We want our own six-rotor crop-spraying drone with a 10 litre tank, to sell to spraying contractors and farm co-ops. They run a few craft from a pickup, take off from a farm track and refill all day. I expect 500 a year. Parts and labour should stay near $2,400 without batteries, because contractors compare us with imported craft.

Our customers already own 6-cell 22 Ah packs, 210 x 92 x 64 mm and 2.6 kg each. The craft has to fly on two of them in series (44.4 V), and they must swap by hand. With a full tank it may weigh 33 kg at most, and it should hover for 10 minutes at that load on 80 % of the charge. For gusts I want total thrust of at least 1.6 times the full weight. Ready to fly, it has to fit in a 2.3 m circle. For the road it has to fit a 1.1 m square on the truck bed, and one person must get it from one state to the other without tools. Spraying means at least 2 L/min over a swath of about 4 m.

It will live in rain, dust and crop chemicals, in air up to 45 °C, and be hosed down every evening. Pilots land hard, so allow for 2 g with a full tank and one side touching first. The nozzles will brush the crop, so they should take 20 N sideways. How you build it, and who makes what, is up to you.

---

**Loads that the brief sets**

I plan for 30 kg at take-off: 20 kg dry and 10 kg of liquid. That is 294 N, or 49 N per rotor in hover. I aim for 1.8 times the weight, 88 N per rotor, and size the arms for 116 N, about 1.3 times that. Landing at 2 g on one side puts 588 N on two legs.

**Decisions**

1. **Six 620 mm propellers, driven directly.** Each disc is 0.302 m². Ideal hover power is 49 N x 8.22 m/s = 403 W, or about 576 W at the shaft at 70 % efficiency. With 90 % for motor and controller, six rotors and the pump draw about 88 A, so 80 % of 22 Ah lasts 12 minutes. A 508 mm propeller needs 1.22 times the power and lasts 9.9 minutes, which misses the target. A 762 mm one with the same gap between discs needs a 2.45 m circle, which is too wide. At 703.5 mm from the centre, neighbouring discs clear each other by 83 mm.

2. **A 62 x 18 mm stator at 150 rpm/V, without a reducer.** Hover at 4,200 rpm takes 576 W / 440 rad/s = 1.3 N m, against 1.4 rated. Full thrust at 5,700 rpm takes about 2.4 N m, against a peak of 3.3. The hover margin is under a tenth and rests on an estimated efficiency, so the winding's heat has to be measured in 45 °C air. The shaft runs in two 6900 bearings. The lower one takes the thrust, and a wave washer preloads both.

3. **Arms that fold flat, all the same way round.** Fixed arms leave the craft 1.5 m across even with its blades folded. Arms that unplug would open a power connector and often a hose at every trip. Arms that fold down swing the spray rods in under the tank, among the liquid hoses. A flat fold of 112° lays each arm beside its neighbour's root, where a swinging clip catches the tube. The pods then lie about 431 mm from the centre.

4. **A cone and a hand collar lock each fold.** A small over-centre latch would load the nylon at one point and go slack with wear. Here the root's tongue and the arm's shell are halves of one 1:8 cone, 42 mm across, and an M39 x 2 collar wedges them together. The slope is 3.6° a side, so friction holds it. Tight, the collar still has 3 mm of travel, which takes up 0.37 mm of wear on the diameter. It leaves its thread after about five turns and then slides back, 26 mm in all, to clear the tongue.

5. **Tubes for length, mouldings for joints.** The outer arm is a 30 x 27 mm carbon tube. At its pin hole it sees 116 N x 325 mm = 38 N m, about 52 MPa. The root is an octagonal 6063-T6 extrusion, 36 mm across flats, which cannot turn in its socket. At the body's rim it sees 62 N m, about 27 MPa. Hinges milled from aluminium would be stiffer, but 6,000 halves a year do not fit the cost aim. They are moulded in PA6-GF30.

6. **Tank below, packs between tank and body.** A tank on top would raise 10 kg of liquid and make a hard landing tip the craft. Below, it bolts to clamps on the four legs. At full thrust it loads them with 300 N, or 75 N each. A 2 g landing on one side can put 17 kg x 19.6 m/s² = 333 N on two of them, 167 N each. The packs lie side by side on a plate on the tank, under two straps, and slide out to the rear. The tank is rotationally moulded HDPE with a 3 mm wall, since at 500 a year a blow mould is hard to pay back. Its screws go into closed, welded inserts, so no screw hole can leak.

7. **A dry well in the body.** The distribution board hangs in a central well, closed from below by a gasketed cover with glands and a membrane vent. The arm sockets are walled off from it and drain downward. Two packs in series feed six 12 AWG pairs. Full thrust draws about 242 A in all and 40 A per arm. The pack plugs carry 300 A for ten seconds, and the arm plugs 60 A.

8. **Each pod holds its own speed controller.** It plugs onto the motor's three pins from below and lies against a finned A380 cover through a heat-conducting gasket, which also seals the pod. The motor stays open for cooling, so its winding is varnished and its bearings have contact seals.

9. **Four nozzles under the side and front arms.** They stand 704 and 352 mm either side of the centreline, with their 110° fans across the track. Four 015 tips give 4 x 0.59 = 2.4 L/min at 3 bar. The pump is rated for 5 L/min and 3.5 bar. With 20 N at the tip, the rod's weakest section, at its hose slot, sees about 39 MPa.

10. **Two skids on four leaning legs.** The legs are 20 x 17 mm tube. In the 2 g landing each sees 294 N x 141 mm = 41.5 N m at the mouth of its seat, or 111 MPa in 6061-T6, which yields at about 240 MPa. A skid, resting on its two end sleeves, sees at most 294 N x 178 mm = 52 N m between its tees, or 139 MPa. The tank's outlet elbow clears the ground by only about 50 mm, and a stone or ridge on a farm track could break it off and spill crop chemicals near the crew. So a guard runs under it from skid to skid: a channel of 2 mm sheet, 98 mm wide with 25 mm sides, 20 mm over the ground and 29 mm below the elbow. If one stone at its middle takes the whole 2 g landing, it sees 588 N x 501 mm / 4 = 74 N m, about 110 MPa, and 120 MPa in the tongues that hold it to the skids. That is short of yield, and it bends by about 2 mm. Straight under the elbow, 23 mm ahead of the guard's middle, the same stone puts 294 N x 57 / 68 = 246 N on each front tongue, about 200 MPa. That is just past yield, so they may stay a little bent, but well short of the 290 MPa or so at which they would fold. Under the guard's front edge, 49 mm ahead of its middle, the stone puts 294 N x 83 / 68 = 359 N on each and does reach that, so the guard needs wider tongues or thicker sheet before release. A sharp stone can dent its floor, for which the gap leaves room. It weighs 0.27 kg with its bolts.

**How each family is made**

- PA6-GF30, injection moulded with draft, and most of them then drilled: body, bottom cover, hinges, collars, clips, pod housings, clamps, tees, leg seats, mounts and hangers. Collar and hinge threads are turned. The blades are moulded in the same grade.
- ASA canopy, PC lenses and PP caps: injection moulded. The caps' neck threads are turned, which saves unscrewing tools.
- Pod covers: die cast with drafted fins, then painted.
- Legs, skids and rods: standard tube, sawn, drilled and anodised. The root tube comes from its own extrusion die.
- Propeller hubs, hub plates, motor carriers, bell caps and shafts: milled or turned, because the rotor has to run true.
- Battery tray, controller plate, skid guard and radar brackets: laser cut from 5052 sheet, with bends only in the guard and the brackets.
- Gaskets and flat seals: cut with steel-rule dies. Sleeves, socket rings and tether: moulded EPDM.
- Bought: carbon tubes, stators, magnet rings, bearings, controllers, pump, flow meter, nozzles, radars, camera, plugs and fittings.

**Leads and hoses**

- Each arm's power pair and signal lead run inside the tubes. Two loose coils in the root tube pay out as the arm folds.
- The 8 mm spray hoses run under the arms, in a tie at the root and a bolted hanger on the tube.
- The flow meter sits in the straight between two bends of the 12 mm suction hose.

**Assembly and service**

1. Fit cover, board and glands to the body, then the leg seats.
2. Build motors, pods and arms on the bench. Push each arm in to its stop and fix it with two M4 screws.
3. Fit legs, loose tank clamps and skids.
4. Fit the tank with its pump and tray, then tighten the clamps.
5. Fit rods, nozzles, hoses, skid guard, electronics and canopy. The guard has to wait for the tank, which comes in from below.
6. Fit the packs, and the balanced propellers last, with a pack plug pulled.

To reach a speed controller, take off its pod cover; on a spraying arm the rod and its mount come away with the cover, once the hose is let go at its coupling. Pulling either pack plug cuts the craft's power. The outlet cap and its filter come out with the skid guard in place.

**Check against the brief**

The model that follows doesn't yet have the stronger guard tongues asked for above, nor the change asked for under the weak spots below, and both hold up its release.

- 10 L tank: estimated at 11.5 L to the brim; to be measured.
- 33 kg: 30.3 kg by estimate with 10 kg of liquid, and 31.8 kg with water to the brim, before the hinge gets heavier; to be weighed.
- 2.3 m circle: met, 2.03 m.
- 1.1 m square: met, about 0.95 x 0.86 m folded.
- No tools: met. The price is about five turns on each of six collars.
- Customers' packs, swapped by hand: their size fits. The buyer still has to say whether they carry plugs of the QS8 class and can give 242 A; if the plugs differ, the craft's must change.
- 10 minutes: 12 by estimate; to be tested.
- 1.6 times weight: 1.8 by estimate; to be tested on a thrust stand.
- 2 L/min: met, 2.4 at 3 bar. The 4 m swath is to be tested in flight.
- 20 N at a nozzle: the rod has ample margin, 39 MPa against a yield of about 240; the nozzle's clamp and the pod cover's screws are to be tested.
- 2 g landing on one side: the legs and skids hold by calculation, at 111 and 139 MPa against about 240. The skid guard doesn't yet: a stone under the elbow may leave its front tongues bent, and one under its front edge can fold them; the nylon seats and tees need a drop test.
- Rain, dust, chemicals, hosing and 45 °C: to be tested.
- $2,400: not costed; parts, labour and each craft's share of the tools have to be added up before release. Moulded joints, moulded blades, plain tube and the rotationally moulded tank serve it.

Weak spots, both still open:

- If the fold pin took all the bending, the arm's pin eye would see about 36 MPa at full thrust, right at what moist nylon endures for long. The cone has to carry its share, so this joint gets the first fatigue test. A broken arm can bring the craft down, so the eye must also be made taller, with its lugs and pin, until the pin alone can carry full thrust with a margin, which it now misses; the leads and the root tube leave no room to thicken it. The height has to be worked out, with the way that taller lugs join the root's sleeve, and the hinge gets heavier.

- Glass-filled blades are cheap, but their stiffness still has to be proved. Their bending and twist at 5,700 rpm must be worked out, then measured on the thrust stand; if they give too much, they need a stiffer material or a thicker section.

design.py (build123d, millimetres) builds the pieces and their assembly, and ends with product, the parts list, where each made piece names the folder of its shop programs. Its other words: bodies: what moves as one, the first standing still; joins: how the copies of a body hold; joints: a tree, each at 0 in the pose drawn; stops: copies that meet at the end of a range; cables: drawn only; order: each copy with the way it comes from, and how far; show: about six seconds of the product at work; slings: cloth or cord fast to two bodies; limbs: a latch, tab or flap that bends as part of its piece; yearly: how many are made in a year; spec: the ratings, loads, sizes and flows of such a product; drives: what moves each axis; tools: tool points with their payload; balances: it walks, flies, swims or balances. Part 1 of 4:

FILE: design.py
"""Six-rotor crop sprayer with a 10 litre tank. The nose points to -y; arms count anticlockwise from +x."""
import functools
import math

from build123d import *


DRAFT = 0.6
CORNER_R, RIB_R = 1.5, 1  # inside corners of loaded nylon mouldings: half a wall, and less where ribs would leave a lump

# Skeleton
ARMS = 6
ARM_PITCH = 360 / ARMS
ARM_Z = 469
ROTOR_R = 703.5
FOLD_R = 338
FOLD_ANGLE = 112
ROTOR_ANGLES = (105, 164, 12, 60, 137, 32)
SPRAY_ARMS = (0, 3, 4, 5)

# Root tube: an octagonal extrusion
ROOT_AF, ROOT_WALL, ROOT_LANDS = 36, 2, 37.8
ROOT_RIB_T = 4.5  # the wall where screws go in
ROOT_FROM, ROOT_TO = 70, 320
ROOT_BOLTS, SEMS_D, SEMS_T = [(96, -1), (134, 1)], 12, 1  # radius, and from below or above
SOCKET_PLAY, LEAD_IN = 0.2, 0.8  # of every round tube in its socket, whose screws draw the play shut
ROOT_PLAY = 0.5  # of the root tube in its sockets: the extrusion holds 0.3, its anodising adds 0.03 and the mouldings hold 0.1

# Fold; x counts outward from the face on which the two halves meet
SLEEVE_D, SLEEVE_L = 43, 78
BLOCK_L, LUG_IN, LUG_OUT = 25, 18, 22.5
FOLD_PIN, CLIP_PIN = (-9, -22), (-8, 29)
KNUCKLE_R, KNUCKLE_PLAY, KNUCKLE_SWING = 7.5, 0.2, FOLD_ANGLE + 10
PIN_D, PIN_PLAY, PIN_THREAD, PIN_THREAD_L = 6, 0.05, 5, 9.5
LOCK_D, LOCK_PITCH = 39, 2
CONE_D, CONE_X, CONE_TAPER, CONE_LEAD = 42, 8.5, 1 / 8, 2  # the lock's cone; its lead-ins slope at 30 degrees
TONGUE_L, TONGUE_BORE, SPIGOT_L, FLANGE_T = 31, 30.2, 46, 4.5
RELIEF_X, RELIEF_W, RELIEF_D = TONGUE_L + 0.5, 3, LOCK_D - 1.3 * LOCK_PITCH  # the lock's thread runs out into this groove
SHELL_WAIST = (14, 22)  # between these the arm's shell is thinned, to mould sound
WEB_T, SPINE_T, INNER_WEBS, GUSSET_Y = 5, 4.4, (-7, 0, 7), -6  # of the knuckle
TUBE_PIN_X, TUBE_PIN_HOLE = 40, 4.6  # the glue fills the play round the pin in the carbon
HINGE_SCREWS = ((-61, 90), (-32, 90), (-60, 180), (-30, 180), (-60, 0))  # x, and the angle from +y toward +z
COLLAR_D, COLLAR_L, COLLAR_NECK_D, COLLAR_RIBS, COLLAR_BAND = 49, 54, 39, 24, 4
TAKE_UP = 3  # tight on the cone, the collar is still so far from the flange and from the end of its thread
COLLAR_X = FLANGE_T + TAKE_UP
COLLAR_DEPTH, COLLAR_MOUTH, COLLAR_TURNS, COLLAR_OFF = 42, RELIEF_X + TAKE_UP - COLLAR_X, 13, 20
CLIP_REACH, CLIP_T, CLIP_MOUTH, CLIP_OUT = 57.5, 11, 27, 138
CLIP_JAW, CLIP_TAPER = 2.4, 1.5  # a jaw's outside is off centre: it thickens toward its root, and so bends evenly
CLIP_RIBS, CLIP_RIB_T, CLIP_HEEL = (-14.2, -2.4), 2.8, 6.5  # behind the clip's barrel; the outer one is its stop
CLIP_LATTICE = [(-11.5, 14.8), (-17, 13.2), (-29, 10.2), (-34, 10.2)]  # the cross ribs' places and half heights
CLIP_SPRING_H = 1.5  # a stack of disc springs, whose force the mouldings' scatter hardly changes
TUBE_D, TUBE_WALL = 30, 1.5
TUBE_FROM, TUBE_TO, BOND_PLAY = FOLD_R + 2, 663, 0.1
FERRULE_BORE, FERRULE_FLANGE, KEY_W, KEY_H = 20, 3, 4, 2
RING_D, RING_L, RING_RIBS = 55, 16, 40
ROOT_TIES, THIN_TIE, LEAD_TIE, ARM_TIE, LEG_TIE = (205, 240, 240, 240), 255, (440, -37), 545, 345
HANGER_R, HANGER_W, HANGER_WALL, HANGER_GRIP, HANGER_BOLT_Z, HANGER_EYE_Z = 500, 8, 2, 7, -20.5, -29
MAST_R, MAST_D, MAST_L, MAST_FOOT, MAST_CLAMP_L, MAST_BOLT_Z = 253, 14, 44, 33, 13, -26
MAST_SPIGOT_D, MAST_SPIGOT_L, MAST_FLAT, MAST_SCREW_Z, MAST_SCREW_Y = 8, 9.5, 3, 5, 6.5
ANTENNA_D, ANTENNA_BASE_D, ANTENNA_HUB = 62, 52, 10

# Pod; x counts outward from the rotor's axis, z up from the arm's axis
POD_D, POD_TOP, POD_BOTTOM, POD_WALL = 71, 7, -10, 3
POD_SOCKET_D, POD_SOCKET_X, POD_SCREWS, POD_SCREW_HOLE = 36, -83, (-77, -69), 3.6
POD_SEAT = TUBE_TO + FERRULE_FLANGE - ROTOR_R
FERRULE_L = POD_SEAT - POD_SOCKET_X
NOSE_X, NOSE_W = 47, 40
POD_GASKET_T, POD_GASKET_FREE, COVER_STOP_D = 1.2, 1.5, 5  # collars on the screws' bosses set the squeeze
POD_RIM, POD_DECK = POD_BOTTOM + POD_GASKET_T, POD_TOP - POD_WALL
LENS_W, LENS_H, LENS_BACK, LENS_FRONT, LENS_FLANGE_X, LENS_FLANGE_T = 28, 7.5, 39.5, 48, 36, 2.2
LAMP_L, LAMP_W, LAMP_T, LAMP_PADS = 24, 12, 1, [(9.5, 3.8), (-9.5, 3.8)]
COVER_T, COVER_FLAT, FIN_H, FIN_PITCH = 2.5, -34, 4.5, 5.5
COVER_SCREWS = [(x, y) for x in (-21, 21) for y in (-21, 21)]
CARRIER_SCREWS = [(x, y) for x in (-15, 15) for y in (-15, 15)]
DECK_BUSH_D, DECK_BUSH_FLANGE = 5, 1
MOUNT_SCREWS = [(14.5, 0), (0, 14.5), (-14.5, 0), (0, -14.5)]
POD_WINDOW_W, POD_WINDOW_H, POD_SEAL_L, POD_DRAIN_D = 28, 9.5, 4, 2.5  # an XT60 plug passes the window
LEADS_Z, ARM_LEADS = -2, [(5.5, 4.5), (-5.5, 4.5), (0, 2)]  # y and diameter of the plus, minus and pulse lead in their seals
DECK_RING, DECK_CORD, DECK_GROOVE_W, DECK_GROOVE_H = 52, 1.5, 2.1, 1.15  # an O-ring 52 x 1.5 under the motor
ESC_D, ESC_H, ESC_BACK, ESC_FRONT, ESC_SLOT_W, ESC_PADS = 63, 9, -25, 30, 8.6, [(x, y) for x in (-12, 12) for y in (-26, 26)]
LAMP_PLUG_W, LAMP_PLUG_H, LAMP_PLUG_L, LAMP_SOCKET_L, LAMP_PLUG_Z, LAMP_PLUG_GRIP = 6, 4, 8, 5, -3, 0.05
PHASE_R, PHASE_HOLES, PHASE_HOLE_D, PHASE_PIN_D = 21.5, [(-8, 20), (0, 21.5), (8, 20)], 5.2, 3.5  # 3.5 mm bullet plugs

# Motor: a 6218 outer-rotor motor on two 6900 bearings with a k5 shaft. The lower one takes the thrust, in an M7 seat;
# the upper one slides in an H7 seat, where a wave washer lifts it and so preloads both
BELL_D, BELL_BOTTOM, BELL_SEAM, BELL_TOP = 70, 8, 35, 41
RING_BORE, MAGNET_BORE, POLES = 66.4, 62.8, 28
STATOR_D, STATOR_BORE, STATOR_Z, STATOR_H, SLOTS = 62, 30, 14, 18, 24
SHAFT_D, BEARING_D, BEARING_W, BALL_D, BEARING_Z = 10, 22, 6, 3.2, (4.5, 29)
CARRIER_D, CARRIER_T, PILOT_D = 60, 4.5, 26
BEARING_SEAT, SLIDING_SEAT, PRELOAD_GAP = BEARING_D - 0.01, BEARING_D + 0.01, 0.8
SHAFT_HEAD_D, SHAFT_HEAD_T, SHAFT_END, SHAFT_PRESS = 13, 2, BEARING_Z[0] + 0.5, SHAFT_D + 0.03
JOURNAL_D, SPACER_D, SPACER_BORE, SPACER_L = SHAFT_D + 0.005, 13, 10.2, BEARING_Z[1] - BEARING_Z[0] - BEARING_W
BELL_FLOOR, BELL_SPIGOT, BELL_RIM, BELL_HUB_D = BELL_TOP - 4.5, BELL_SEAM - 2.5, 1, 13
BELL_VENTS, VENT_W = 6, 16

# Propeller
PIVOT_R, HUB_W, HUB_D, HUB_BASE, HUB_H = 27, 17, 38, 5, 11
HUB_SCREWS = [(x, y) for x in (-7, 7) for y in (-13, 13)]
FLUTE_W, FLUTE_L, FLUTE_H = 6, 42, 0.8  # along the hub's top plate
BLADE_ROOT_D, BLADE_ROOT_T, WASHER_T, SPRING_T, HUB_PLATE_T = 26, 6.3, 0.5, 0.7, 3
BUSH_SEAT, BUSH_PLAY = 1.5, 0.04  # a blade's bush is let into post and top plate, so both take the blade's pull and the bolt only clamps
BUSH_D, BUSH_L, BLADE_BORE = 7, BLADE_ROOT_T + 2 * WASHER_T + SPRING_T + 2 * BUSH_SEAT, 7.2
BLADE_Z = BELL_TOP + HUB_H + SPRING_T + WASHER_T + BLADE_ROOT_T / 2
HUB_PLATE_Z = BELL_TOP + HUB_H + BUSH_L - 2 * BUSH_SEAT
# 24 x 8 inch blade: distance from the pivot, leading edge, trailing edge, pitch angle, thickness
BLADE = [(5, 11.5, -11.5, 0, 5.9), (13, 14, -17, 3, 6.1), (22, 15, -23, 11, 6.2), (34, 16, -29, 18, 5.9), (50, 17, -34, 20, 5.1), (78, 18, -35, 17, 4.3), (120, 16, -30, 13, 3.5),
         (165, 14, -24, 10.5, 3), (210, 11, -18, 9, 2.5), (250, 8, -14, 7.5, 2.1), (272, 6, -11, 7, 1.8), (283, 2, -9, 7, 1.6)]

# Spray rods
ROD_D, ROD_WALL, ROD_TOP = 16, 1.5, -21
MOUNT_Z = POD_BOTTOM - COVER_T - FIN_H
MOUNT_D, MOUNT_L, MOUNT_FLANGE_D, MOUNT_SCREW_Z = 21.5, 56, 37, -30
ROD_LENGTHS = {"side": 187, "front": 168}
HOSE_D, HOSE_SLOT_Z, HOSE_SLOT_W, HOSE_SLOT_L = 8, -83, 10, 18
COUPLINGS = [(-38, 0, -46, 44), (-46, 0, -46, 32), (-60, 15, -53, 35), (-47, 0, -45, 32)]  # where each hangs on its hose, and its dip
VALVE_ANGLES = (180, 0, 0, 180)  # a fan spreads along its valve, so every valve faces inward, across the track
NOZZLE_SCREW_Z, NOZZLE_BOSS = 8, 11.5
HOSE_BORE, HOSE_TAIL_L, HOSE_STOP, CRIMP_D = 6, 15, 3, 9.4  # a barbed tail for 8 x 6 hose

# Centre body; z counts from the arms' axes
SOCKET_R, RIM_Z, CHINE_Z, FLOOR_Z, CHAMFER, BODY_WALL = 167, 24, -26, -46, 14, 3
BODY_HALF = [(30, -167), (50.6, -163.6), (115.5, -126.1), (134, -56), (167, -29), (167, 29), (134, 56), (115.5, 126.1), (50.6, 163.6), (14, 168)]
WELL_R, HATCH_R, HATCH_CORNER, SOCKET_AF, WELL_HOLE_D = 66, 58, 8, 43, 20  # an XT60 plug passes the hole
WELL_OUT, ROOT_STOP_W, ROOT_STOP_Z = WELL_R + 2.3, 6, 14  # the outside of the well's wall, and the lug on it that stops a root tube
CRADLES, BRIDGE_CELLS = [(80, 116), (SOCKET_R - 3.6, SOCKET_R + 3)], [(69, 76.5), (119.5, 146), (148.5, 160)]  # along an arm's socket
SHUT_OFF = 3  # degrees, where a mould's halves meet across its parting
CANOPY_SCREW_R, CANOPY_WALL, CANOPY_SEAT, GASKET_T = 158, 2.2, 16, 1
CANOPY_BOSS_D, CANOPY_POCKET_D, CANOPY_SLOT_L = 8.6, 6.8, 4.4  # radial slots take up the two mouldings' shrinkage, 1 mm across the body
GASKET_FREE = 1.5  # squeezed by a third
# Canopy sections: y, then (x, z) of the crown, the spine's edge and foot, the shoulder's edge and foot, and the ear
CANOPY = [(-172, [(0, 41), (48, 40), (52, 35), (108, 21), (116, 15), (172, 8)]), (-86, [(0, 77), (54, 74), (61, 66), (113, 50), (120, 42), (172, 30)]),
          (0, [(0, 88), (55, 84), (63, 75), (116, 59), (123, 51), (172, 40)]), (86, [(0, 74), (52, 71), (59, 63), (89, 55), (96, 46), (172, 29)]),
          (172, [(0, 42), (48, 41), (52, 36), (70, 33), (75, 27), (172, 8)])]
CANOPY_STATIONS, SHOULDER_STEP, SHOULDER_FALL = 8, {1: 4.5, 2: 9.5, 3: -2.5}, 1 / 4  # at these stations behind the ears the shoulder stands out, and then steps in
PLATE_X, PLATE_Y, PLATE_SCREWS = 30, 114, [(x, y) for x in (-10, 10) for y in (-108, 108)]
HATCH_SCREWS = [(63, 36.5), (0, 73), (-63, 36.5), (-63, -36.5), (0, -73), (63, -36.5)]
BOARD_SCREWS = [(x, y) for x in (-14, 14) for y in (-47, 47)]
BOARD_Z, BOARD_R, BOARD_T, PLUG_R = -41, 53, 2, 40
PLUG_PINS, LEAD_D, MAIN_LEAD_D = 7.2, 5.7, 8  # the pins of an XT60 plug, and a 6 AWG lead bare and sleeved
BRANCHES = [(19, 17), (-19, 17), (16, -19), (-16, -19)]
LEAD_HOLES = [(-26, 0), (26, 0), (0, -22), (0, 22)]
GLAND_D, GLAND_PITCH, GLAND_BOSS, WIDE_GLAND_D, WIDE_GLAND_H, BREATHER_D, BREATHER_AT = 16, 1.5, 9, 20, 26, 12, (27, -35)
HATCH_PORTS = [*zip(LEAD_HOLES, (GLAND_D, GLAND_D, WIDE_GLAND_D, WIDE_GLAND_D)), (BREATHER_AT, BREATHER_D)]
# The ways through the two wide glands: x, y and diameter of each lead
FRONT_WAYS = {"radar": (0, -3.2, 6), "antenna": (0, 4.8, 3), "right spare": (3.6, 1.8, 3.5), "left spare": (-3.6, 1.8, 3.5)}
REAR_WAYS = {"radar": (2.9, 0, 4.5), "pump": (-2.9, 0, 4.5), "pulse": (0, -4.5, 1.5), "meter": (0, 4.5, 2)}
BOARD_WAY_D = 14
CAMERA_Z, CAMERA_W, CAMERA_H, CAMERA_FRONT, CAMERA_SCREWS = 19, 94, 32, -198, [(-16, -154), (16, -154)]
TAIL_LENS = [(-12, RIM_Z), (12, RIM_Z), (7, 4), (-7, 4)]
TAIL_LENS_Y, TAIL_LENS_L, TAIL_LENS_WALL = 174, 11, 1.8  # its open end stands clear inside the body's wall

# Landing gear
SKID_X, SKID_Z, SKID_L = 260, 16, 480
LEG_Y, LEG_ANGLE, LEG_D, LEG_WALL, LEG_FROM, LEG_TO = 62, 21, 20, 1.5, 10, 428
GUARD_Z, GUARD_W, GUARD_H, GUARD_L, GUARD_TONGUE, GUARD_TIP = 20, 98, 25, 480, 20, 6
GUARD_BOLTS = (-LEG_Y - 34, -LEG_Y + 34)  # on both sides of the front tees; the left skid is turned end for end to bring its holes there
FITTING_D, TEE_L, TEE_H, TEE_SCREW_Z = 26, 40, 46, 32
TEE_BOLTS, TEE_GRIP = [(FITTING_D / 2 + 0.2, 0), (FITTING_D / 2 - 0.3, TEE_SCREW_Z)], 24.5
SEAT_L, SEAT_T, SEAT_BOLT_Z = 42, 5, -28
SEAT_SCREWS = [(x, y) for x in (88, 103) for y in (-28, 28)]
LEG_TOP = (ARM_Z + FLOOR_Z - SKID_Z) / math.cos(math.radians(LEG_ANGLE))
CLAMP_AT, CLAMP_L, CLAMP_REACH, CLAMP_EAR, CLAMP_BOLTS, CLAMP_SCREW_Y = 256, 36, 22.5, 18, (-9, 9), 20
SLEEVE_OD, SLEEVE_LENGTH, SLEEVE_END = 32, 66, 6

# Tank, in the product's frame
TANK_WALL, TANK_TOP, TRAY_Z, TRAY_W = 3, 290, 273, 196
FILLER_Y, FILLER_Z, FILLER_TILT, NOSE_R = -228, 298, 10, 71
FILLER = Plane(Pos(0, FILLER_Y, FILLER_Z) * Rot(FILLER_TILT, 0, 0))  # the neck, cap and tether count from this plane
NECK_D, NECK_H, NECK_PITCH = 112, 26, 3
NECK_SPIGOT_D, NECK_SPIGOT_H, NECK_THREAD_L, NECK_FLANGE_T = 104, 8, 13, 3
OUTLET_Y, OUTLET_D, OUTLET_Z, OUTLET_PITCH, SUMP_Z, OUTLET_CAP_H = -85, 34, 86, 2, 114, 22
SUCTION_D, SUCTION_GRIP, ELBOW_DROP, ELBOW_PORT = 12, 20, 15, 29
STUD_D, STUD_PITCH, STUD_BOSS = 16, 1.5, 6  # the outlet cap takes a push-in elbow with an M16 x 1.5 stud
RECESS_Y, RECESS_W, RECESS_TOP, TAIL_Y = -186, 104, 246, 172
FLOOR_ANGLE, FLOOR_AT = 30, (138, 190)
CAP_D, CAP_H, CAP_WALL, CAP_LOBES, CAP_LEDGE, SEAL_T = 121, 19, 2.8, 12, 1.2, 2
CAP_SEAL_FREE, OUTLET_SEAL_FREE = 3, 2.4  # both are squeezed to SEAL_T
CAP_MOUTH = 3  # a plain counterbore, so that the seal stops a cap and the thread's end does not
CAP_Z = NECK_H + SEAL_T + CAP_WALL - CAP_H
TETHER_W, TETHER_Z, TETHER_PIN, TETHER_GRIP = 14, CAP_Z + CAP_H + 1.6, (-66, 5), 20
PACK_W, PACK_L, PACK_H, PACK_Y = 92, 210, 64, -2
PACK_PLUG_L, POLE = 44, 7.5  # a pack plug's plus pole lies at x = POLE, and its minus pole at -POLE
TRAY_T, PAD_T, STRAP_Y, STRAP_W = 2, 5, (-62, 57), 20
STRAP_WAY_W, STRAP_WAY_H = 28, 5  # grooves under the tray
INSERT_D, INSERT_L, INSERT_FLANGE_D, INSERT_PROUD, INSERT_NUT_D, INSERT_THREAD_L = 10, 11.5, 14, 1.5, 6.5, 10
TRAY_SCREWS = [(-60, -90), (60, -90), (-60, 85), (60, 85), (0, 132)]
RADAR_Z, RADAR_W, RADAR_SCREWS = 180, 90, [(x, z) for x in (-39, 39) for z in (-28, 28)]
BRACKET_T, BRACKET_DEPTH, BRACKET_CROWN, BRACKET_H, BRACKET_SCREWS = 2, 12, 12, 92, (200, 216)
CLINCH_HOLE = 4.2  # for an M3 self-clinching nut
STERN_ANGLE, STERN_TAB, STERN_FOOT, STERN_W, GROUND_RADAR_SCREWS = 30, 42, 56, 50, [(0, -22), (0, -46)]
METER_PORT, SUCTION_BEND, PUMP_PORT, PUMP_PORT_Y = 36, 22, 44, 55  # the meter lies in the straight between the suction hose's two bends
PUMP_AT, PUMP_Y, PUMP_AXIS, PUMP_FROM, PUMP_TO, PUMP_FEET = 24, -13, 30, -50, 73, [(u, y) for u in (-31, 31) for y in (-30, 15)]


# ---------------------------------------------------------------- features
def lean(height, draft=DRAFT):
    return abs(height) * math.tan(math.radians(draft))


def polar(radius, angle):
    return radius * math.cos(math.radians(angle)), radius * math.sin(math.radians(angle))


def spun(points, angle):
    return [tuple(Vector(*p).rotate(Axis.Z, angle))[:2] for p in points]


def both(half):
    """A whole outline from its half on the +x side."""
    return [*half, *[(-x, y) for x, y in half[::-1] if x]]


def flanks(half):
    """A whole outline from its half on the +y side."""
    return [*half, *[(x, -y) for x, y in half[::-1] if y]]


def oblong(x0, x1, y0, y1):
    return [(x0, y0), (x1, y0), (x1, y1), (x0, y1)]


def octagon(across):
    return [polar(across / 2 / math.cos(math.pi / 8), 22.5 + 45 * k) for k in range(8)]


def inset(points, by):
    """The outline with every side moved inward."""
    ring = [Vector(*p) for p in points]
    turn = math.copysign(1, sum(a.cross(b).Z for a, b in zip(ring, ring[1:] + ring[:1])))
    moved = []
    for a, b, c in zip(ring[-1:] + ring[:-1], ring, ring[1:] + ring[:1]):
        m, n = (Vector(0, 0, turn).cross(side.normalized()) for side in (b - a, c - b))
        corner = b + (m + n) * (by / (1 + m.dot(n)))
        moved.append((corner.X, corner.Y))
    return moved


def profile(points, radius=0, on=Plane.XY, at=0):
    """A sketch of the outline with rounded corners, on a plane at a height."""
    with BuildSketch() as sketch:
        Polygon(*points, align=None)
        if radius:
            fillet(sketch.vertices(), radius)
    return on.offset(at) * sketch.sketch


def prism(points, start, end, draft=0, radius=0, on=Plane.XY, mode=Mode.ADD):
    """Extrudes an outline from start to end; with draft it narrows on the way."""
    if not draft:
        return extrude(profile(points, radius, on, start), amount=abs(end - start), dir=on.z_dir * (end - start), mode=mode)
    step = lean(end - start, draft)
    far = profile(inset(points, step), radius and max(radius - step, 0.2), on, end)
    return loft([profile(points, radius, on, start).face(), far.face()], ruled=True, mode=mode)


def wedge(points, reach, draft=DRAFT, radius=0, on=Plane.XY, at=0, mode=Mode.ADD):
    """Extrudes an outline both ways from a parting line, with draft; a cut widens on the way."""
    step = lean(reach, draft) * (-1 if mode == Mode.SUBTRACT else 1)
    ends = [profile(inset(points, step), radius and max(radius - step, 0.2), on, at + way * reach).face() for way in (-1, 1)]
    return loft([ends[0], profile(points, radius, on, at).face(), ends[1]], ruled=True, mode=mode)


def turned(points, on=Plane.XY, mode=Mode.ADD):
    """Revolves (radius, height) points about the plane's normal."""
    side = Plane(on.origin, x_dir=on.x_dir, z_dir=-on.y_dir)
    return revolve(profile(points, on=side), Axis(on.origin, on.z_dir), mode=mode)


def rounds(spots, d, start, end, draft=0, on=Plane.XY, mode=Mode.ADD):
    """Round bosses or pins at the spots, from start to end."""
    way = on.z_dir * math.copysign(1, end - start)
    with Locations(*[Plane(on.from_local_coords((u, v, start)), x_dir=on.x_dir, z_dir=way) for u, v in spots]):
        if draft:
            return Cone(d / 2, d / 2 - lean(end - start, draft), abs(end - start), align=UPRIGHT, mode=mode)
        return Cylinder(d / 2, abs(end - start), align=UPRIGHT, mode=mode)


def holes(spots, d, start, end, draft=0, on=Plane.XY):
    return rounds(spots, d, start, end, draft, on, Mode.SUBTRACT)


def blend(radius, above=-math.inf, below=math.inf):
    """Rounds the sharp edges of the part that is being built, whose lowest points lie between two heights."""
    sides = {}
    for face in faces():
        for edge in face.edges():
            sides.setdefault(edge, []).append(face)
    sharp = [edge for edge, pair in sides.items() if len(pair) == 2 and edge.length > 0.001 and pair[0].normal_at(edge @ 0.5).get_angle(pair[1].normal_at(edge @ 0.5)) > 2]
    fillet([edge for edge in sharp if above < edge.bounding_box().min.Z < below], radius)


def knurl(r, start, end):
    # A knurl's flutes; its crests, which bite 0.15 into the nylon, are left at the shank's size
    groove = prism([(r - 0.2, 0), (r + 0.1, -0.3), (r + 0.1, 0.3)], start, end, mode=ASIDE)
    with PolarLocations(0, 10):
        add(groove, mode=CUT)


def reverse(plane):
    return Plane(plane.origin, x_dir=plane.x_dir, z_dir=-plane.z_dir)


def tube_socket(tube, depth, on, stop=0):
    """A drilled socket for a tube, with a lead-in; the plane lies in its mouth and faces inward. The drill's cone is the tube's stop, round a hole of that size."""
    r = (tube + SOCKET_PLAY) / 2
    floor = [(stop / 2, depth + lean(r - stop / 2, 31)), (0, depth + lean(r - stop / 2, 31))] if stop else [(0, depth)]
    turned([(0, 0), (r + LEAD_IN, 0), (r, LEAD_IN), (r, depth), *floor], on, mode=CUT)


def radial(x, angle):
    """The plane through (x, 0, 0) that faces outward from the X axis, at an angle from +y toward +z."""
    return Plane((x, 0, 0), x_dir=(1, 0, 0), z_dir=(0, *polar(1, angle)))


UPRIGHT = (Align.CENTER, Align.CENTER, Align.MIN)
CENTRE = [(0, 0)]
ALONG_X = Plane.YZ  # u = y, v = z, height = x
ALONG_Y = Plane.XZ  # u = x, v = z, height = -y
CUT, KEEP, ASIDE = Mode.SUBTRACT, Mode.INTERSECT, Mode.PRIVATE


# ---------------------------------------------------------------- arm and fold
QUARTERS = range(0, 360, 90)
LUG_ROOT = LUG_IN - 0.22  # the lugs' inner faces part from here with draft
CLIP_SEAT = LUG_ROOT + lean(CLIP_PIN[1])  # the clip stands on the lower lug, and its spring lies under the upper one


def root_section():
    """An octagon whose corners are trimmed to lands, so that it bears on its flats alone."""
    half = math.degrees(math.acos(ROOT_AF / ROOT_LANDS))
    return [polar(ROOT_LANDS / 2, 45 * k + side * half) for k in range(8) for side in (-1, 1)]


def root_bore():
    """A rib lies behind every second flat."""
    flat, crest = ROOT_AF / 2 - ROOT_WALL, ROOT_AF / 2 - ROOT_RIB_T
    side = flanks([(flat, flat * math.tan(math.pi / 8)), (flat, 4), (crest, 3)])
    return [p for a in QUARTERS for p in spun(side[::-1], a)]


def lands(flat, width, start, end):
    """Leaves four strips without draft in the socket that is being cut, for the tube to bear on."""
    for a in QUARTERS:
        prism(spun(oblong(flat, flat + 2, -width / 2, width / 2), a), start, end, on=ALONG_X, mode=CUT)


def make_root_tube():
    with BuildPart() as tube:
        prism(root_section(), ROOT_FROM, ROOT_TO, on=ALONG_X)
        prism(root_bore(), ROOT_FROM, ROOT_TO, on=ALONG_X, mode=CUT)
        for x, side in ROOT_BOLTS:
            holes([(x, 0)], 4, 0, side * ROOT_AF)
        for x, angle in HINGE_SCREWS:
            holes(CENTRE, 3, 10, ROOT_AF, on=radial(FOLD_R + x, angle))
    return tube.part


def make_socket_ring():
    with BuildPart() as ring:
        turned([(0, 0), (RING_D / 2 - 1, 0), (RING_D / 2 - 1.2, RING_L - 1.5), (RING_D / 2 - 2.7, RING_L), (0, RING_L)])
        rib = prism(oblong(RING_D / 2 - 2, RING_D / 2, -1.1, 1.1), 0, RING_L - 2, draft=1, mode=ASIDE)
        with PolarLocations(0, RING_RIBS):
            add(rib)
        prism(oblong(-RIM_Z, -ROOT_AF / 4, -ROOT_AF / 2 - 0.6, ROOT_AF / 2 + 0.6), 0, -4)  # this tongue plugs the body's wall over the tube
        prism(inset(root_section(), 0.4), -4, RING_L, mode=CUT)
    return ring.part


def throat():
    """The way for the leads, from the root tube's end to the tongue."""
    seat, r = ROOT_TO - FOLD_R, ROOT_AF / 2 - 0.6
    return [(0, seat), (r, seat), (r - lean(seat + 2), -2), (TONGUE_BORE / 2, 0)]


def cone_radius(x):
    return (CONE_D - CONE_TAPER * (x - CONE_X)) / 2


def lock_cone(start):
    """The root's tongue and the arm's shell are the halves of this cone. The collar wedges them together, flat on flat, and its slope is too low to work loose."""
    bevel = TONGUE_L - CONE_LEAD
    return [(0, start), (CONE_D / 2, start), (CONE_D / 2, CONE_X), (cone_radius(bevel), bevel), (cone_radius(bevel) - lean(CONE_LEAD, 30), TONGUE_L), (0, TONGUE_L)]


def make_root_hinge(drilled=True):
    (px, py), cy = FOLD_PIN, CLIP_PIN[1]
    seat = ROOT_TO - FOLD_R
    heel = Vector(px, py) + Vector(*polar(KNUCKLE_R, -90 - KNUCKLE_SWING))
    toe = heel + Vector(*polar(7, -KNUCKLE_SWING))
    lug = [(-0.6, py - 8), (-BLOCK_L + 2, py - 8), (-BLOCK_L, py - 5), (-BLOCK_L, -8), (-16, 8), (-16, cy + 3), (-13, cy + 6), (-0.6, cy + 6)]
    with BuildPart() as hinge:
        rounds(CENTRE, SLEEVE_D, -SLEEVE_L, 0, on=ALONG_X)
        wedge([(-SLEEVE_L - 1, -30), (-0.4, -30), (-0.1, -1), (-0.1, 30), (-SLEEVE_L - 1, 30)], 25, mode=KEEP)
        # Tongue
        with BuildPart():
            turned(lock_cone(-1), ALONG_X)
            split(bisect_by=ALONG_Y, keep=Keep.BOTTOM)
        wedge(oblong(TONGUE_L, TONGUE_L + 5, -30, 30), 25, mode=CUT)
        for side in (1, -1):
            with BuildPart():
                prism(lug, side * (LUG_IN - 1), side * LUG_OUT, draft=1)
                wedge(oblong(-30, 5, -LUG_ROOT, LUG_ROOT), 40, on=ALONG_Y, mode=CUT)
            for pocket in ([(-22, -26), (-15.5, -26), (-15.5, -16), (-22, -10)], [(-19, -9), (-13, -14.5), (-3, -14.5), (-3, -9)], oblong(-14, -2.5, 6, 23)):
                prism(pocket, side * LUG_OUT, side * (LUG_OUT - 1.8), draft=5, mode=CUT)
        prism(oblong(toe.X - 1.2, heel.X + 1, -LUG_IN - 1, LUG_IN + 1), 6, -toe.Y - 0.5, draft=DRAFT, on=ALONG_Y)
        for x in CLIP_RIBS:
            prism(oblong(x - CLIP_RIB_T / 2, x + CLIP_RIB_T / 2, -LUG_IN - 1, LUG_IN + 1), -6, CLIP_HEEL - cy, draft=DRAFT, on=ALONG_Y)
        # Three ribs stiffen the wall beside the knuckle
        for z in (-9, 0, 9):
            prism(oblong(1 - BLOCK_L, toe.X, z - 1, z + 1), 17.5, -toe.Y - 1, draft=DRAFT, on=ALONG_Y)
        rounds([(-47, 0)], 16, 19, 23.5, draft=15)
        # Socket for the root tube, and the way for the leads
        with BuildPart(mode=CUT):
            prism(inset(root_section(), -ROOT_PLAY / 2 - 0.05), seat, -SLEEVE_L, draft=-DRAFT, on=ALONG_X)
            lands((ROOT_AF + ROOT_PLAY) / 2, 6, seat, -SLEEVE_L)
        turned([*throat(), (TONGUE_BORE / 2, TONGUE_L), (0, TONGUE_L)], ALONG_X, mode=CUT)
        # Window for the knuckle; the folded arm meets its neighbour before the knuckle meets the slanted side
        with BuildPart(mode=CUT):
            prism(oblong(-30, 0.5, -LUG_ROOT, LUG_ROOT), 0, 40, draft=-DRAFT, on=ALONG_Y)
            prism([(heel.X + 0.1, -5), (1, -5), (1, toe.Y), (toe.X, toe.Y), (heel.X, heel.Y)], -30, 30, mode=KEEP)
        if drilled:
            holes([FOLD_PIN], PIN_D, -LUG_OUT, LUG_OUT)
            holes([CLIP_PIN], 4, -LUG_OUT, LUG_OUT)
            for x, angle in HINGE_SCREWS:
                holes(CENTRE, 3.4, 10, SLEEVE_D, on=radial(x, angle))
    return hinge.part


def bond_socket():
    """Four lands centre the arm tube, and the glue fills the draft between them."""
    with BuildPart(mode=ASIDE) as socket:
        rounds(CENTRE, TUBE_D + BOND_PLAY + 0.1, 2, SPIGOT_L, draft=-0.55, on=ALONG_X)
        lands((TUBE_D + BOND_PLAY) / 2, 10, 2, SPIGOT_L)
        rounds(CENTRE, TUBE_D + BOND_PLAY + 2 * LEAD_IN, SPIGOT_L, SPIGOT_L - 2, draft=25, on=ALONG_X)
    return socket.part


def make_arm_hinge(drilled=True):
    px, py = FOLD_PIN
    high, way, r = LUG_IN - KNUCKLE_PLAY, TUBE_D / 2 - TUBE_WALL, LOCK_D / 2
    waist, band = SHELL_WAIST
    gusset = [(px, py - KNUCKLE_R), (1.5, py - KNUCKLE_R), (1.5, GUSSET_Y), (-1, GUSSET_Y), (px - 5.2, py + 5.2), (px - 5.2, py)]
    with BuildPart() as hinge:
        turned([(0, 0), (r, 0), (r, SPIGOT_L - 1), (r - 1, SPIGOT_L), (0, SPIGOT_L)], ALONG_X)
        turned(lock_cone(0), ALONG_X)
        turned([(r, waist + 2), (r + 2, waist), (r + 2, band + 2), (r, band)], ALONG_X, mode=CUT)
        # Room for the root's tongue, whose flats are the open stop
        prism(oblong(-1, RELIEF_X, -25, 25), 0, -25, draft=-DRAFT, on=ALONG_Y, mode=CUT)
        prism(oblong(-1, FLANGE_T, -high, high), 0, -py + KNUCKLE_R, draft=DRAFT, on=ALONG_Y)
        prism([(-5, py - 10), (0.1, py - 10), (0, py), (0.45, 21), (-5, 21)], -30, 30, mode=CUT)
        # Knuckle: a barrel on a spine of its full height. The outer webs run on into the shell, so that the flange is not bent
        with BuildPart():
            rounds([FOLD_PIN], 2 * KNUCKLE_R - 3, -high, high)
            wedge(oblong(px, 1.5, py - SPINE_T / 2, py + SPINE_T / 2), high)
            wedge(oblong(-20, 5, -high, high), 20, on=ALONG_Y, at=-py, mode=KEEP)
        webs = [(side * (high - WEB_T / 2), WEB_T / 2, gusset) for side in (1, -1)] + [(z, 1.6, oblong(px, 1.5, py - KNUCKLE_R, py + KNUCKLE_R - 1.5)) for z in INNER_WEBS]
        for z, half, outline in webs:
            with BuildPart():
                prism(outline, z - half, z + half)
                rounds([FOLD_PIN], 2 * KNUCKLE_R - 0.2, z - half, z + half)
                wedge(oblong(-20, 5, z - half, z + half), 20, on=ALONG_Y, at=-py, mode=KEEP)
        # The way for the leads flares where they bend over it
        turned([(0, 2 * px), (way + 1.3 + lean(2 * px), 2 * px), (way + 1.3, 0), (way + 0.4, 0.6), (way, 1.5), (way + 0.02, 2), (0, 2)], ALONG_X, mode=CUT)
        add(bond_socket(), mode=CUT)
        if drilled:
            turned(oblong(RELIEF_D / 2, r + 1, RELIEF_X, RELIEF_X + RELIEF_W), ALONG_X, mode=CUT)
            holes([FOLD_PIN], PIN_D + PIN_PLAY, -high, high)
            holes([(TUBE_PIN_X, 0)], 4, -LOCK_D, LOCK_D)
        else:
            for side in (1, -1):
                holes([FOLD_PIN], PIN_D - 0.2, side * high, 0, draft=DRAFT)
    return hinge.part


def collar_mouth(stock=0):
    """The collar's cone with its lead-in, and the plain bore up to the thread."""
    r, bevel = LOCK_D / 2 + 0.2, cone_radius(COLLAR_X + CONE_LEAD)
    end = CONE_X - COLLAR_X + (CONE_D - 2 * r) / CONE_TAPER
    return [(radius - stock, z) for radius, z in ((bevel + lean(CONE_LEAD, 30), 0), (bevel, CONE_LEAD), (r, end), (r, COLLAR_MOUTH))]


def make_lock_collar(threaded=True):
    rib_l, core = 38, COLLAR_D / 2 - 1.4
    r, blank = LOCK_D / 2, LOCK_D / 2 - LOCK_PITCH * 0.6
    bore = [*collar_mouth(), (r, COLLAR_MOUTH), (r, COLLAR_DEPTH)] if threaded else [*collar_mouth(0.3)[:3], (blank, COLLAR_MOUTH), (blank - lean(COLLAR_DEPTH - COLLAR_MOUTH), COLLAR_DEPTH)]
    band = [(COLLAR_D / 2 + 0.4, 0), (COLLAR_D / 2 + 0.3, COLLAR_BAND), (core + 0.1, COLLAR_BAND + 1)]
    with BuildPart() as collar:
        turned([*band, (core - 0.4, COLLAR_DEPTH + 2), (COLLAR_NECK_D / 2, COLLAR_DEPTH + 4.5), (COLLAR_NECK_D / 2 - 0.3, COLLAR_L - 1.5), (COLLAR_NECK_D / 2 - 1.8, COLLAR_L),
                (TUBE_D / 2 + 0.4, COLLAR_L), (TUBE_D / 2 + 0.6, COLLAR_DEPTH), *bore[::-1]])
        rib = prism(oblong(core - 1.2, COLLAR_D / 2 + 0.1, -1.8, 1.8), COLLAR_BAND - 1, rib_l, draft=0.8, mode=ASIDE)
        with PolarLocations(0, COLLAR_RIBS):
            add(rib)
    return collar.part


def make_arm_clip(drilled=True):
    high, outer = CLIP_SEAT - CLIP_SPRING_H, TUBE_D / 2 + CLIP_JAW
    tip, eye = -CLIP_REACH - 22, [(-CLIP_REACH, 0)]
    outline = flanks([(-3.5, high - 0.1), (-12, high - 0.1), (-27, 11.5), (-41.5, 11.5), (-46.5, 14.2), (-CLIP_REACH - 5, outer - 1), (tip + 1, 21), (tip, 18)])
    lip = -CLIP_REACH - math.sqrt((TUBE_D + SOCKET_PLAY) ** 2 - CLIP_MOUTH ** 2) / 2
    mouth = flanks([(-CLIP_REACH, 12), (lip, CLIP_MOUTH / 2), (tip - 2, 18.4)])
    # The heel's four webs lie flat on the root hinge's outer rib when the clip is swung out
    reach = CLIP_RIBS[1] + CLIP_RIB_T / 2 - CLIP_PIN[0]
    foot, toe = spun([(1, -CLIP_HEEL), (reach, -CLIP_HEEL)], CLIP_OUT)
    heel = [(-5, 4), (4.2, 2), foot, toe, (toe[0] - 1.5, toe[1])]
    with BuildPart() as clip:
        wedge(outline, CLIP_T / 2, draft=1, radius=0.8, on=ALONG_Y)
        for side in (1, -1):
            rounds([(CLIP_TAPER - CLIP_REACH, 0)], 2 * outer, 0, side * CLIP_T / 2, draft=1, on=ALONG_Y)
        wedge(mouth, CLIP_T / 2, draft=1, on=ALONG_Y, mode=CUT)
        for side in (1, -1):
            holes(eye, TUBE_D + SOCKET_PLAY, 0, side * CLIP_T / 2, draft=-4, on=ALONG_Y)  # the folded tube lies 4 degrees askew
            for cell in ([(-6, 1), (-6, 6.5), (-22, 4.5), (-22, 1)], [(-6, 8.5), (-6, 13.8), (-12, 13.8), (-22, 10.2), (-22, 6.5)], [(-24, 1), (-24, 4.2), (-39, 2.6), (-39, 1)], [(-24, 6.2), (-24, 9.4), (-27, 8.7), (-40, 8.7), (-39, 4.6)]):
                for up in (1, -1):
                    prism([(x, up * z) for x, z in cell], side * CLIP_T / 2, side * 1.25, draft=2, on=ALONG_Y, mode=CUT)
        for x, half in CLIP_LATTICE:
            wedge(oblong(x - 0.7, x + 0.7, -half, half), CLIP_T / 2 - 0.4, draft=1, on=ALONG_Y)
        with BuildPart():
            rounds(CENTRE, CLIP_T - 0.6, -CLIP_SEAT, high)
            wedge(oblong(-10, 10, -CLIP_SEAT, high), 12, on=ALONG_Y, mode=KEEP)
        for z in (-14.5, -7.5, 7.5, 14.5):
            with BuildPart():
                prism(heel, z - 1.4, z + 1.4)
                wedge(oblong(-10, 10, z - 1.4, z + 1.4), 12, on=ALONG_Y, mode=KEEP)
        if drilled:
            holes(CENTRE, 4.2, -CLIP_SEAT, high)
        else:
            for end in (high, -CLIP_SEAT):
                holes(CENTRE, 4.1, end, 0, draft=DRAFT)
    return clip.part


def make_arm_tube():
    """Roll-wrapped carbon tube, ordered cut and drilled."""
    with BuildPart() as tube:
        rounds(CENTRE, TUBE_D, TUBE_FROM, TUBE_TO, on=ALONG_X)
        holes(CENTRE, TUBE_D - 2 * TUBE_WALL, TUBE_FROM, TUBE_TO, on=ALONG_X)
        holes([(FOLD_R + TUBE_PIN_X, 0)], TUBE_PIN_HOLE, -TUBE_D, TUBE_D)
        holes([(ROTOR_R + x, 0) for x in POD_SCREWS], POD_SCREW_HOLE, -TUBE_D, TUBE_D, on=ALONG_Y)
    return tube.part


def make_ferrule():
    """The nut for the pod's screws. It slides dry into the arm tube up to its flange, whose slot the pod's key clocks; z = 0 lies at the socket's mouth."""
    r, bore, flange = (TUBE_D - BOND_PLAY) / 2 - TUBE_WALL, FERRULE_BORE / 2, FERRULE_L - FERRULE_FLANGE
    with BuildPart() as ferrule:
        turned([(bore, 0), (r - 0.5, 0), (r, 0.5), (r, flange), (TUBE_D / 2 - 0.2, flange), (TUBE_D / 2 - 0.2, FERRULE_L), (bore, FERRULE_L)])
        prism(oblong(-TUBE_D, TUBE_D, -KEY_W / 2, KEY_W / 2), FERRULE_L - KEY_H, FERRULE_L, mode=CUT)
        holes([(0, x - POD_SOCKET_X) for x in POD_SCREWS], 3, -r, r, on=ALONG_Y)
    return ferrule.part


def make_tie(across, width, outline=None):
    """A cable tie round a tube, with a loop under it for the hose and the lead."""
    half, low = width / 2, -across / 2
    with BuildPart() as tie:
        if outline:
            prism(inset(outline, -1), -half, half, on=ALONG_X)
        else:
            rounds(CENTRE, across + 2, -half, half, on=ALONG_X)
        prism(oblong(-9.5, 5.5, low - 11, low + 4), -half, half, radius=4, on=ALONG_X)
        prism(oblong(-4, 1, low - 15, low - 10), -half - 0.5, half + 0.5, on=ALONG_X)
        prism(oblong(-8.5, 4.5, low - 10, low + 4), -half, half, radius=3, on=ALONG_X, mode=CUT)
        if outline:
            prism(outline, -half, half, on=ALONG_X, mode=CUT)
        else:
            holes(CENTRE, across, -half, half, on=ALONG_X)
    return tie.part

def make_hose_hanger(drilled=True):
    """A split band round the arm tube, with an eye for the hose; one bolt draws both shut."""
    half, eyes = HANGER_W / 2, ((0, TUBE_D), (HANGER_EYE_Z, HOSE_D + SOCKET_PLAY))
    with BuildPart() as hanger:
        wedge(oblong(-HANGER_GRIP / 2, HANGER_GRIP / 2, HANGER_EYE_Z, -TUBE_D / 2), half, on=ALONG_X)
        for z, d in eyes:
            for end in (half, -half):
                rounds([(0, z)], d + 2 * HANGER_WALL, 0, end, draft=DRAFT, on=ALONG_X)
                holes([(0, z)], d, 0, end, draft=-DRAFT, on=ALONG_X)
        wedge(oblong(-0.6, 0.6, HANGER_EYE_Z - HOSE_D, 0), half, on=ALONG_X, mode=CUT)
        if drilled:
            holes([(0, HANGER_BOLT_Z)], 3.4, -HANGER_GRIP, HANGER_GRIP, on=ALONG_Y)
    return hanger.part


def mast_socket(start, end):
    """A socket with a flat, against which a cross screw draws the mast's spigot."""
    with BuildPart(mode=ASIDE) as socket:
        rounds(CENTRE, MAST_SPIGOT_D + SOCKET_PLAY, start, end)
        prism(oblong(-MAST_D, MAST_D, MAST_FLAT, MAST_D), start, end, mode=CUT)
    return socket.part


def make_mast_clamp(drilled=True):
    flat = ROOT_AF / 2
    with BuildPart() as clamp:
        wedge(octagon(ROOT_AF + 6), MAST_CLAMP_L / 2, radius=4, on=ALONG_X)
        wedge(oblong(-MAST_SCREW_Y, MAST_SCREW_Y, flat, MAST_FOOT), MAST_CLAMP_L / 2 - 0.2, on=ALONG_X)
        wedge(oblong(-4.72, 4.72, -flat - 13, -flat), MAST_CLAMP_L / 2 - 0.2, radius=1, on=ALONG_X)
        wedge(octagon(ROOT_AF), MAST_CLAMP_L / 2, on=ALONG_X, mode=CUT)
        wedge(oblong(-1, 1, -flat - 14, 1 - flat), MAST_CLAMP_L / 2, on=ALONG_X, mode=CUT)
        add(mast_socket(MAST_FOOT, flat - 1), mode=CUT)
        if drilled:
            holes([(0, MAST_FOOT - MAST_SCREW_Z)], 3.4, 0, -MAST_D, on=ALONG_Y)
            holes([(0, MAST_BOLT_Z)], 3.4, -6, 6, on=ALONG_Y)
    return clamp.part


def make_mast():
    """Both spigots' flats lie in one plane and face aft, so the compass goes on one way only, looking at the nose."""
    r, low, top = MAST_SPIGOT_D / 2, -MAST_SPIGOT_L, MAST_L + MAST_SPIGOT_L
    with BuildPart() as mast:
        turned([(0, low), (r - 0.6, low), (r, low + 0.6), (r, 0), (MAST_D / 2, 0), (MAST_D / 2, MAST_L), (r, MAST_L), (r, top - 0.6), (r - 0.6, top), (0, top)])
        for start, end in ((0, low), (MAST_L, top)):
            prism(oblong(-r, r, MAST_FLAT, r + 1), start, end, mode=CUT)
        holes([(0, -MAST_SCREW_Z), (0, MAST_L + MAST_SCREW_Z)], 3, -r, r, on=ALONG_Y)
    return mast.part


def make_antenna():
    with BuildPart() as puck:
        turned([(0, 2), (24, 2), (28, 4), (ANTENNA_D / 2, 7), (ANTENNA_D / 2, 10), (29, 14), (23.5, 16.5), (23, 15.8), (22, 16), (21.5, 17.2), (12, 19.2), (0, 19.2)])
    return puck.part


def make_antenna_base():
    """The platter under the puck, with its hub."""
    with BuildPart() as base:
        turned([(0, -ANTENNA_HUB), (MAST_D / 2, -ANTENNA_HUB), (MAST_D / 2, 0), (ANTENNA_BASE_D / 2 - 1, 0), (ANTENNA_BASE_D / 2, 1), (ANTENNA_BASE_D / 2, 2), (0, 2)])
        prism(oblong(-MAST_D, MAST_D, MAST_SCREW_Y, MAST_D), -ANTENNA_HUB, 0, mode=CUT)
        add(mast_socket(-ANTENNA_HUB, 0), mode=CUT)
        holes([(0, MAST_SCREW_Z - ANTENNA_HUB)], 3.4, 0, -MAST_D, on=ALONG_Y)
    return base.part


# ---------------------------------------------------------------- pod, motor and propeller
def pod_outline(shrink=0):
    return flanks([(20, NOSE_W / 2 + 5 - shrink), (NOSE_X - shrink, NOSE_W / 2 - 2 - shrink)])


POD_WINDOW = oblong(-POD_WINDOW_W / 2, POD_WINDOW_W / 2, LEADS_Z - POD_WINDOW_H / 2, LEADS_Z + POD_WINDOW_H / 2)
DECK_GROOVE_R = (DECK_RING + DECK_CORD - DECK_GROOVE_W) / 2


def lead_ways(start, end, on=ALONG_X):
    for y, d in ARM_LEADS:
        holes([(y, LEADS_Z)], d, start, end, on=on)


def make_pod_housing(drilled=True):
    seat, deck = POD_SEAT, POD_DECK
    with BuildPart() as pod:
        rounds(CENTRE, POD_D, POD_RIM, POD_TOP, draft=1)
        prism(pod_outline(), POD_RIM, POD_TOP - 0.2, draft=1, radius=2.5)
        prism([(NOSE_X - 7, POD_TOP), (NOSE_X + 1, POD_TOP - 6), (NOSE_X + 1, POD_TOP)], -30, 30, on=ALONG_Y, mode=CUT)
        # Socket for the arm tube, with a ridge on top and cooling ribs underneath
        with BuildPart():
            rounds(CENTRE, POD_SOCKET_D, POD_SOCKET_X, -28, on=ALONG_X)
            prism(oblong(POD_SOCKET_X, -30, -6, 6), 15, 19.2, draft=8)
            for k in range(7):
                prism(oblong(-65.9 + 4.4 * k, -64.1 + 4.4 * k, -17.7, 17.7), -2, -16.5, draft=1)
            holes(CENTRE, POD_D + 1.4, POD_TOP - 0.5, 30, draft=-1)
            holes(CENTRE, POD_D + 0.4, POD_RIM + 0.5, -30, draft=-1)
        with BuildPart(mode=CUT):
            # The deck is thicker under its groove, and four pads press the speed controller on the gasket
            wall, step = POD_D / 2 - POD_WALL, deck - DECK_GROOVE_H
            turned([(0, POD_RIM), (wall, POD_RIM), (wall - lean(step - POD_RIM, 1), step), (DECK_GROOVE_R + 0.5, step), (DECK_GROOVE_R - 0.3, deck), (0, deck)])
            prism(pod_outline(POD_WALL), POD_RIM, deck - 3, draft=1, radius=1)
            holes(ESC_PADS, 3.6, deck, POD_RIM + ESC_H, draft=2)
            holes(COVER_SCREWS, ESC_SLOT_W - 0.2, deck, POD_RIM, draft=1)
            rounds(CARRIER_SCREWS, 8.2, deck, step - 1, draft=-1)
        rounds(COVER_SCREWS, COVER_STOP_D, POD_RIM, POD_BOTTOM, draft=2)
        holes(COVER_SCREWS, 2.4, POD_BOTTOM, deck - 2, draft=DRAFT)
        holes(CENTRE, PILOT_D, deck, POD_TOP)
        holes(CARRIER_SCREWS, DECK_BUSH_D, deck, POD_TOP)
        holes(PHASE_HOLES, PHASE_HOLE_D + 0.4, deck, POD_TOP)
        turned(oblong(DECK_GROOVE_R, DECK_GROOVE_R + DECK_GROOVE_W, POD_TOP - DECK_GROOVE_H, POD_TOP), mode=CUT)
        prism(oblong(LENS_FLANGE_X, NOSE_X + 1, -NOSE_W, NOSE_W), POD_RIM, POD_RIM + LENS_FLANGE_T, mode=CUT)
        prism(POD_WINDOW, seat - 1, -28, draft=1, radius=3, on=ALONG_X, mode=CUT)
        with BuildPart(mode=CUT):
            rounds(CENTRE, TUBE_D + 0.4, seat, POD_SOCKET_X, draft=-0.55, on=ALONG_X)
            lands((TUBE_D + SOCKET_PLAY) / 2, 10, seat, POD_SOCKET_X)
            rounds(CENTRE, TUBE_D + SOCKET_PLAY + 2 * LEAD_IN, POD_SOCKET_X, POD_SOCKET_X + 2, draft=25, on=ALONG_X)
        # Key for the ferrule's slot
        prism(oblong(0.1 - KEY_W / 2, KEY_W / 2 - 0.1, 9, TUBE_D / 2 + 1), seat, seat - KEY_H + 0.4, draft=10, on=ALONG_X)
        if drilled:
            holes([(x, 0) for x in POD_SCREWS], POD_SCREW_HOLE, -20, 20, on=ALONG_Y)
            # What gets into the tube drains through the ferrule's slot, outside the seal
            holes([(seat - KEY_H, 0)], POD_DRAIN_D, -POD_SOCKET_D, -TUBE_D / 2 + 1)
    return pod.part


def make_pod_seal():
    """Drawn on the arm's leads and pushed into the pod's window, where the ferrule keeps it."""
    with BuildPart() as seal:
        prism(inset(POD_WINDOW, -0.4), 0, POD_SEAL_L, radius=3.4)
        lead_ways(0, POD_SEAL_L, Plane.XY)
    return seal.part


def make_pod_gasket():
    """Heat-conducting silicone over the whole cover: it seals the rim, the lens and the mount's holes, and takes the speed controller's heat."""
    with BuildPart() as gasket:
        rounds(CENTRE, POD_D - 1, 0, POD_GASKET_FREE)
        prism(pod_outline(0.3), 0, POD_GASKET_FREE, radius=2.5)
        prism(oblong(LENS_BACK - 0.3, NOSE_X + 2, -NOSE_W, NOSE_W), 0, POD_GASKET_FREE, mode=CUT)
        holes(COVER_SCREWS, COVER_STOP_D, 0, POD_GASKET_FREE)
    return gasket.part


def make_pod_cover(drilled=True):
    """The speed controller's heat sink; its top face is z = 0."""
    low = -COVER_T - FIN_H
    with BuildPart() as cover:
        rounds(CENTRE, POD_D - 1, 0, low, draft=2)
        prism(pod_outline(0.3), 0, low, draft=2, radius=2.5)
        with BuildPart(mode=CUT):
            for k in range(-6, 8):
                prism(oblong(FIN_PITCH * k - (5 if k == -6 else 1.7), FIN_PITCH * k + 1.7, -40, 40), low, -COVER_T, draft=3)
            holes(MOUNT_SCREWS, 8, -COVER_T, low, draft=2)
        prism(oblong(-POD_D, COVER_FLAT, -20, 20), 0, low, draft=-2, mode=CUT)
        holes(COVER_SCREWS, 7.6, low, -COVER_T, draft=3)
        prism(oblong(LENS_BACK - 0.3, NOSE_X + 2, -LENS_W / 2 - 0.3, LENS_W / 2 + 0.3), 0, low, draft=-2, mode=CUT)
        holes(COVER_SCREWS, 3.4, 0, -COVER_T)
        if drilled:
            holes(MOUNT_SCREWS, 3, 0, low)
    return cover.part


def make_pod_lens():
    """A fluted cup that is open only to the pod's inside. Its flange is bonded into the nose, level with the rim at z = 0."""
    with BuildPart() as lens:
        prism(pod_outline(), 0, LENS_FLANGE_T, draft=1, radius=2.5)
        prism(oblong(0, LENS_FLANGE_X, -NOSE_W, NOSE_W), 0, LENS_FLANGE_T, mode=CUT)
        prism(oblong(LENS_BACK, LENS_FRONT, -LENS_W / 2, LENS_W / 2), 0, -LENS_H, draft=1, radius=1.5)
        prism(oblong(LENS_BACK + 1.3, LENS_FRONT - 2.5, 1.4 - LENS_W / 2, LENS_W / 2 - 1.4), LENS_FLANGE_T, 1.5 - LENS_H, draft=1, radius=0.6, mode=CUT)
        for y in (-7, 0, 7):
            prism([(LENS_FRONT + 0.5, y - 1.7), (LENS_FRONT - 0.5, y), (LENS_FRONT + 0.5, y + 1.7)], 0, -LENS_H, draft=-1, mode=CUT)
    return lens.part


def make_lamp_board():
    with BuildPart() as board:
        prism(oblong(-LAMP_L / 2, LAMP_L / 2, -LAMP_W / 2, LAMP_W / 2), 0, LAMP_T)
    return board.part


def make_speed_controller():
    """A round board, potted in its tray; z = 0 is its heat spreader. Its slots sit on the cover's bosses and leave the motor's screws free."""
    with BuildPart() as unit:
        with BuildSketch():
            Circle(ESC_D / 2)
            Polygon(*oblong(ESC_BACK, ESC_FRONT, -ESC_D, ESC_D), align=None, mode=KEEP)
            with PolarLocations(ESC_D / 2, 4, start_angle=45):
                SlotCenterToCenter(ESC_D - 2 * math.hypot(*CARRIER_SCREWS[0]), ESC_SLOT_W, mode=CUT)
        extrude(amount=ESC_H)
        holes(PHASE_HOLES, PHASE_PIN_D, ESC_H, 1)
        with Locations((ESC_FRONT - LAMP_SOCKET_L, 0, LAMP_PLUG_Z - POD_RIM)):
            add(make_lamp_plug(less=LAMP_PLUG_GRIP), mode=CUT)
    return unit.part


def make_lamp_plug(less=0):
    half, high = (LAMP_PLUG_W - less) / 2, (LAMP_PLUG_H - less) / 2
    with BuildPart(mode=ASIDE) as plug:
        prism(both([(half, -high), (half, high - 1), (half - 1, high)]), 0, LAMP_PLUG_L, on=ALONG_X)
    return plug.part


def make_stator_carrier():
    low, top = BEARING_Z[0], BEARING_Z[1] + BEARING_W
    seat, sliding, through, ledge = BEARING_SEAT / 2, SLIDING_SEAT / 2, BEARING_D / 2 - 1.25, BEARING_Z[1] - PRELOAD_GAP
    with BuildPart() as carrier:
        turned([(seat + 0.3, low), (PILOT_D / 2 - 0.45, low), (PILOT_D / 2 - 0.05, low + 0.4), (PILOT_D / 2 - 0.05, POD_TOP), (CARRIER_D / 2, POD_TOP), (CARRIER_D / 2, POD_TOP + CARRIER_T), (STATOR_BORE / 2 + 2, POD_TOP + CARRIER_T),
                (STATOR_BORE / 2 + 2, STATOR_Z), (STATOR_BORE / 2 - 0.02, STATOR_Z), (STATOR_BORE / 2 - 0.02, top - 0.5), (STATOR_BORE / 2 - 0.52, top), (sliding + 0.3, top), (sliding, top - 0.3),
                (sliding, ledge), (through, ledge), (through, low + BEARING_W), (seat, low + BEARING_W), (seat, low + 0.3)])
        holes(CARRIER_SCREWS, 3, POD_TOP, POD_TOP + CARRIER_T)
        holes(PHASE_HOLES, PHASE_HOLE_D, POD_TOP, POD_TOP + CARRIER_T)
    return carrier.part


def make_deck_bush():
    """It takes the squeeze of a motor screw, metal on metal, and its flange holds the nylon deck; z = 0 is the deck's underside."""
    r = DECK_BUSH_D / 2 + 0.04
    with BuildPart() as bush:
        turned([(1.6, -DECK_BUSH_FLANGE), (4, -DECK_BUSH_FLANGE), (4, 0), (r, 0), (r, POD_WALL - 0.3), (r - 0.3, POD_WALL), (1.6, POD_WALL)])
        knurl(r, 0, POD_WALL)
    return bush.part


def make_stator():
    with BuildPart() as stack:
        with BuildSketch():
            Circle(STATOR_BORE / 2 + 4)
            with PolarLocations(STATOR_D / 2 - 6.5, SLOTS):
                Rectangle(12.5, 2.8)
            with PolarLocations(STATOR_D / 2 - 0.8, SLOTS):
                Rectangle(1.2, 6.2)
            Circle(STATOR_BORE / 2, mode=CUT)
        extrude(amount=STATOR_H)
    return stack.part
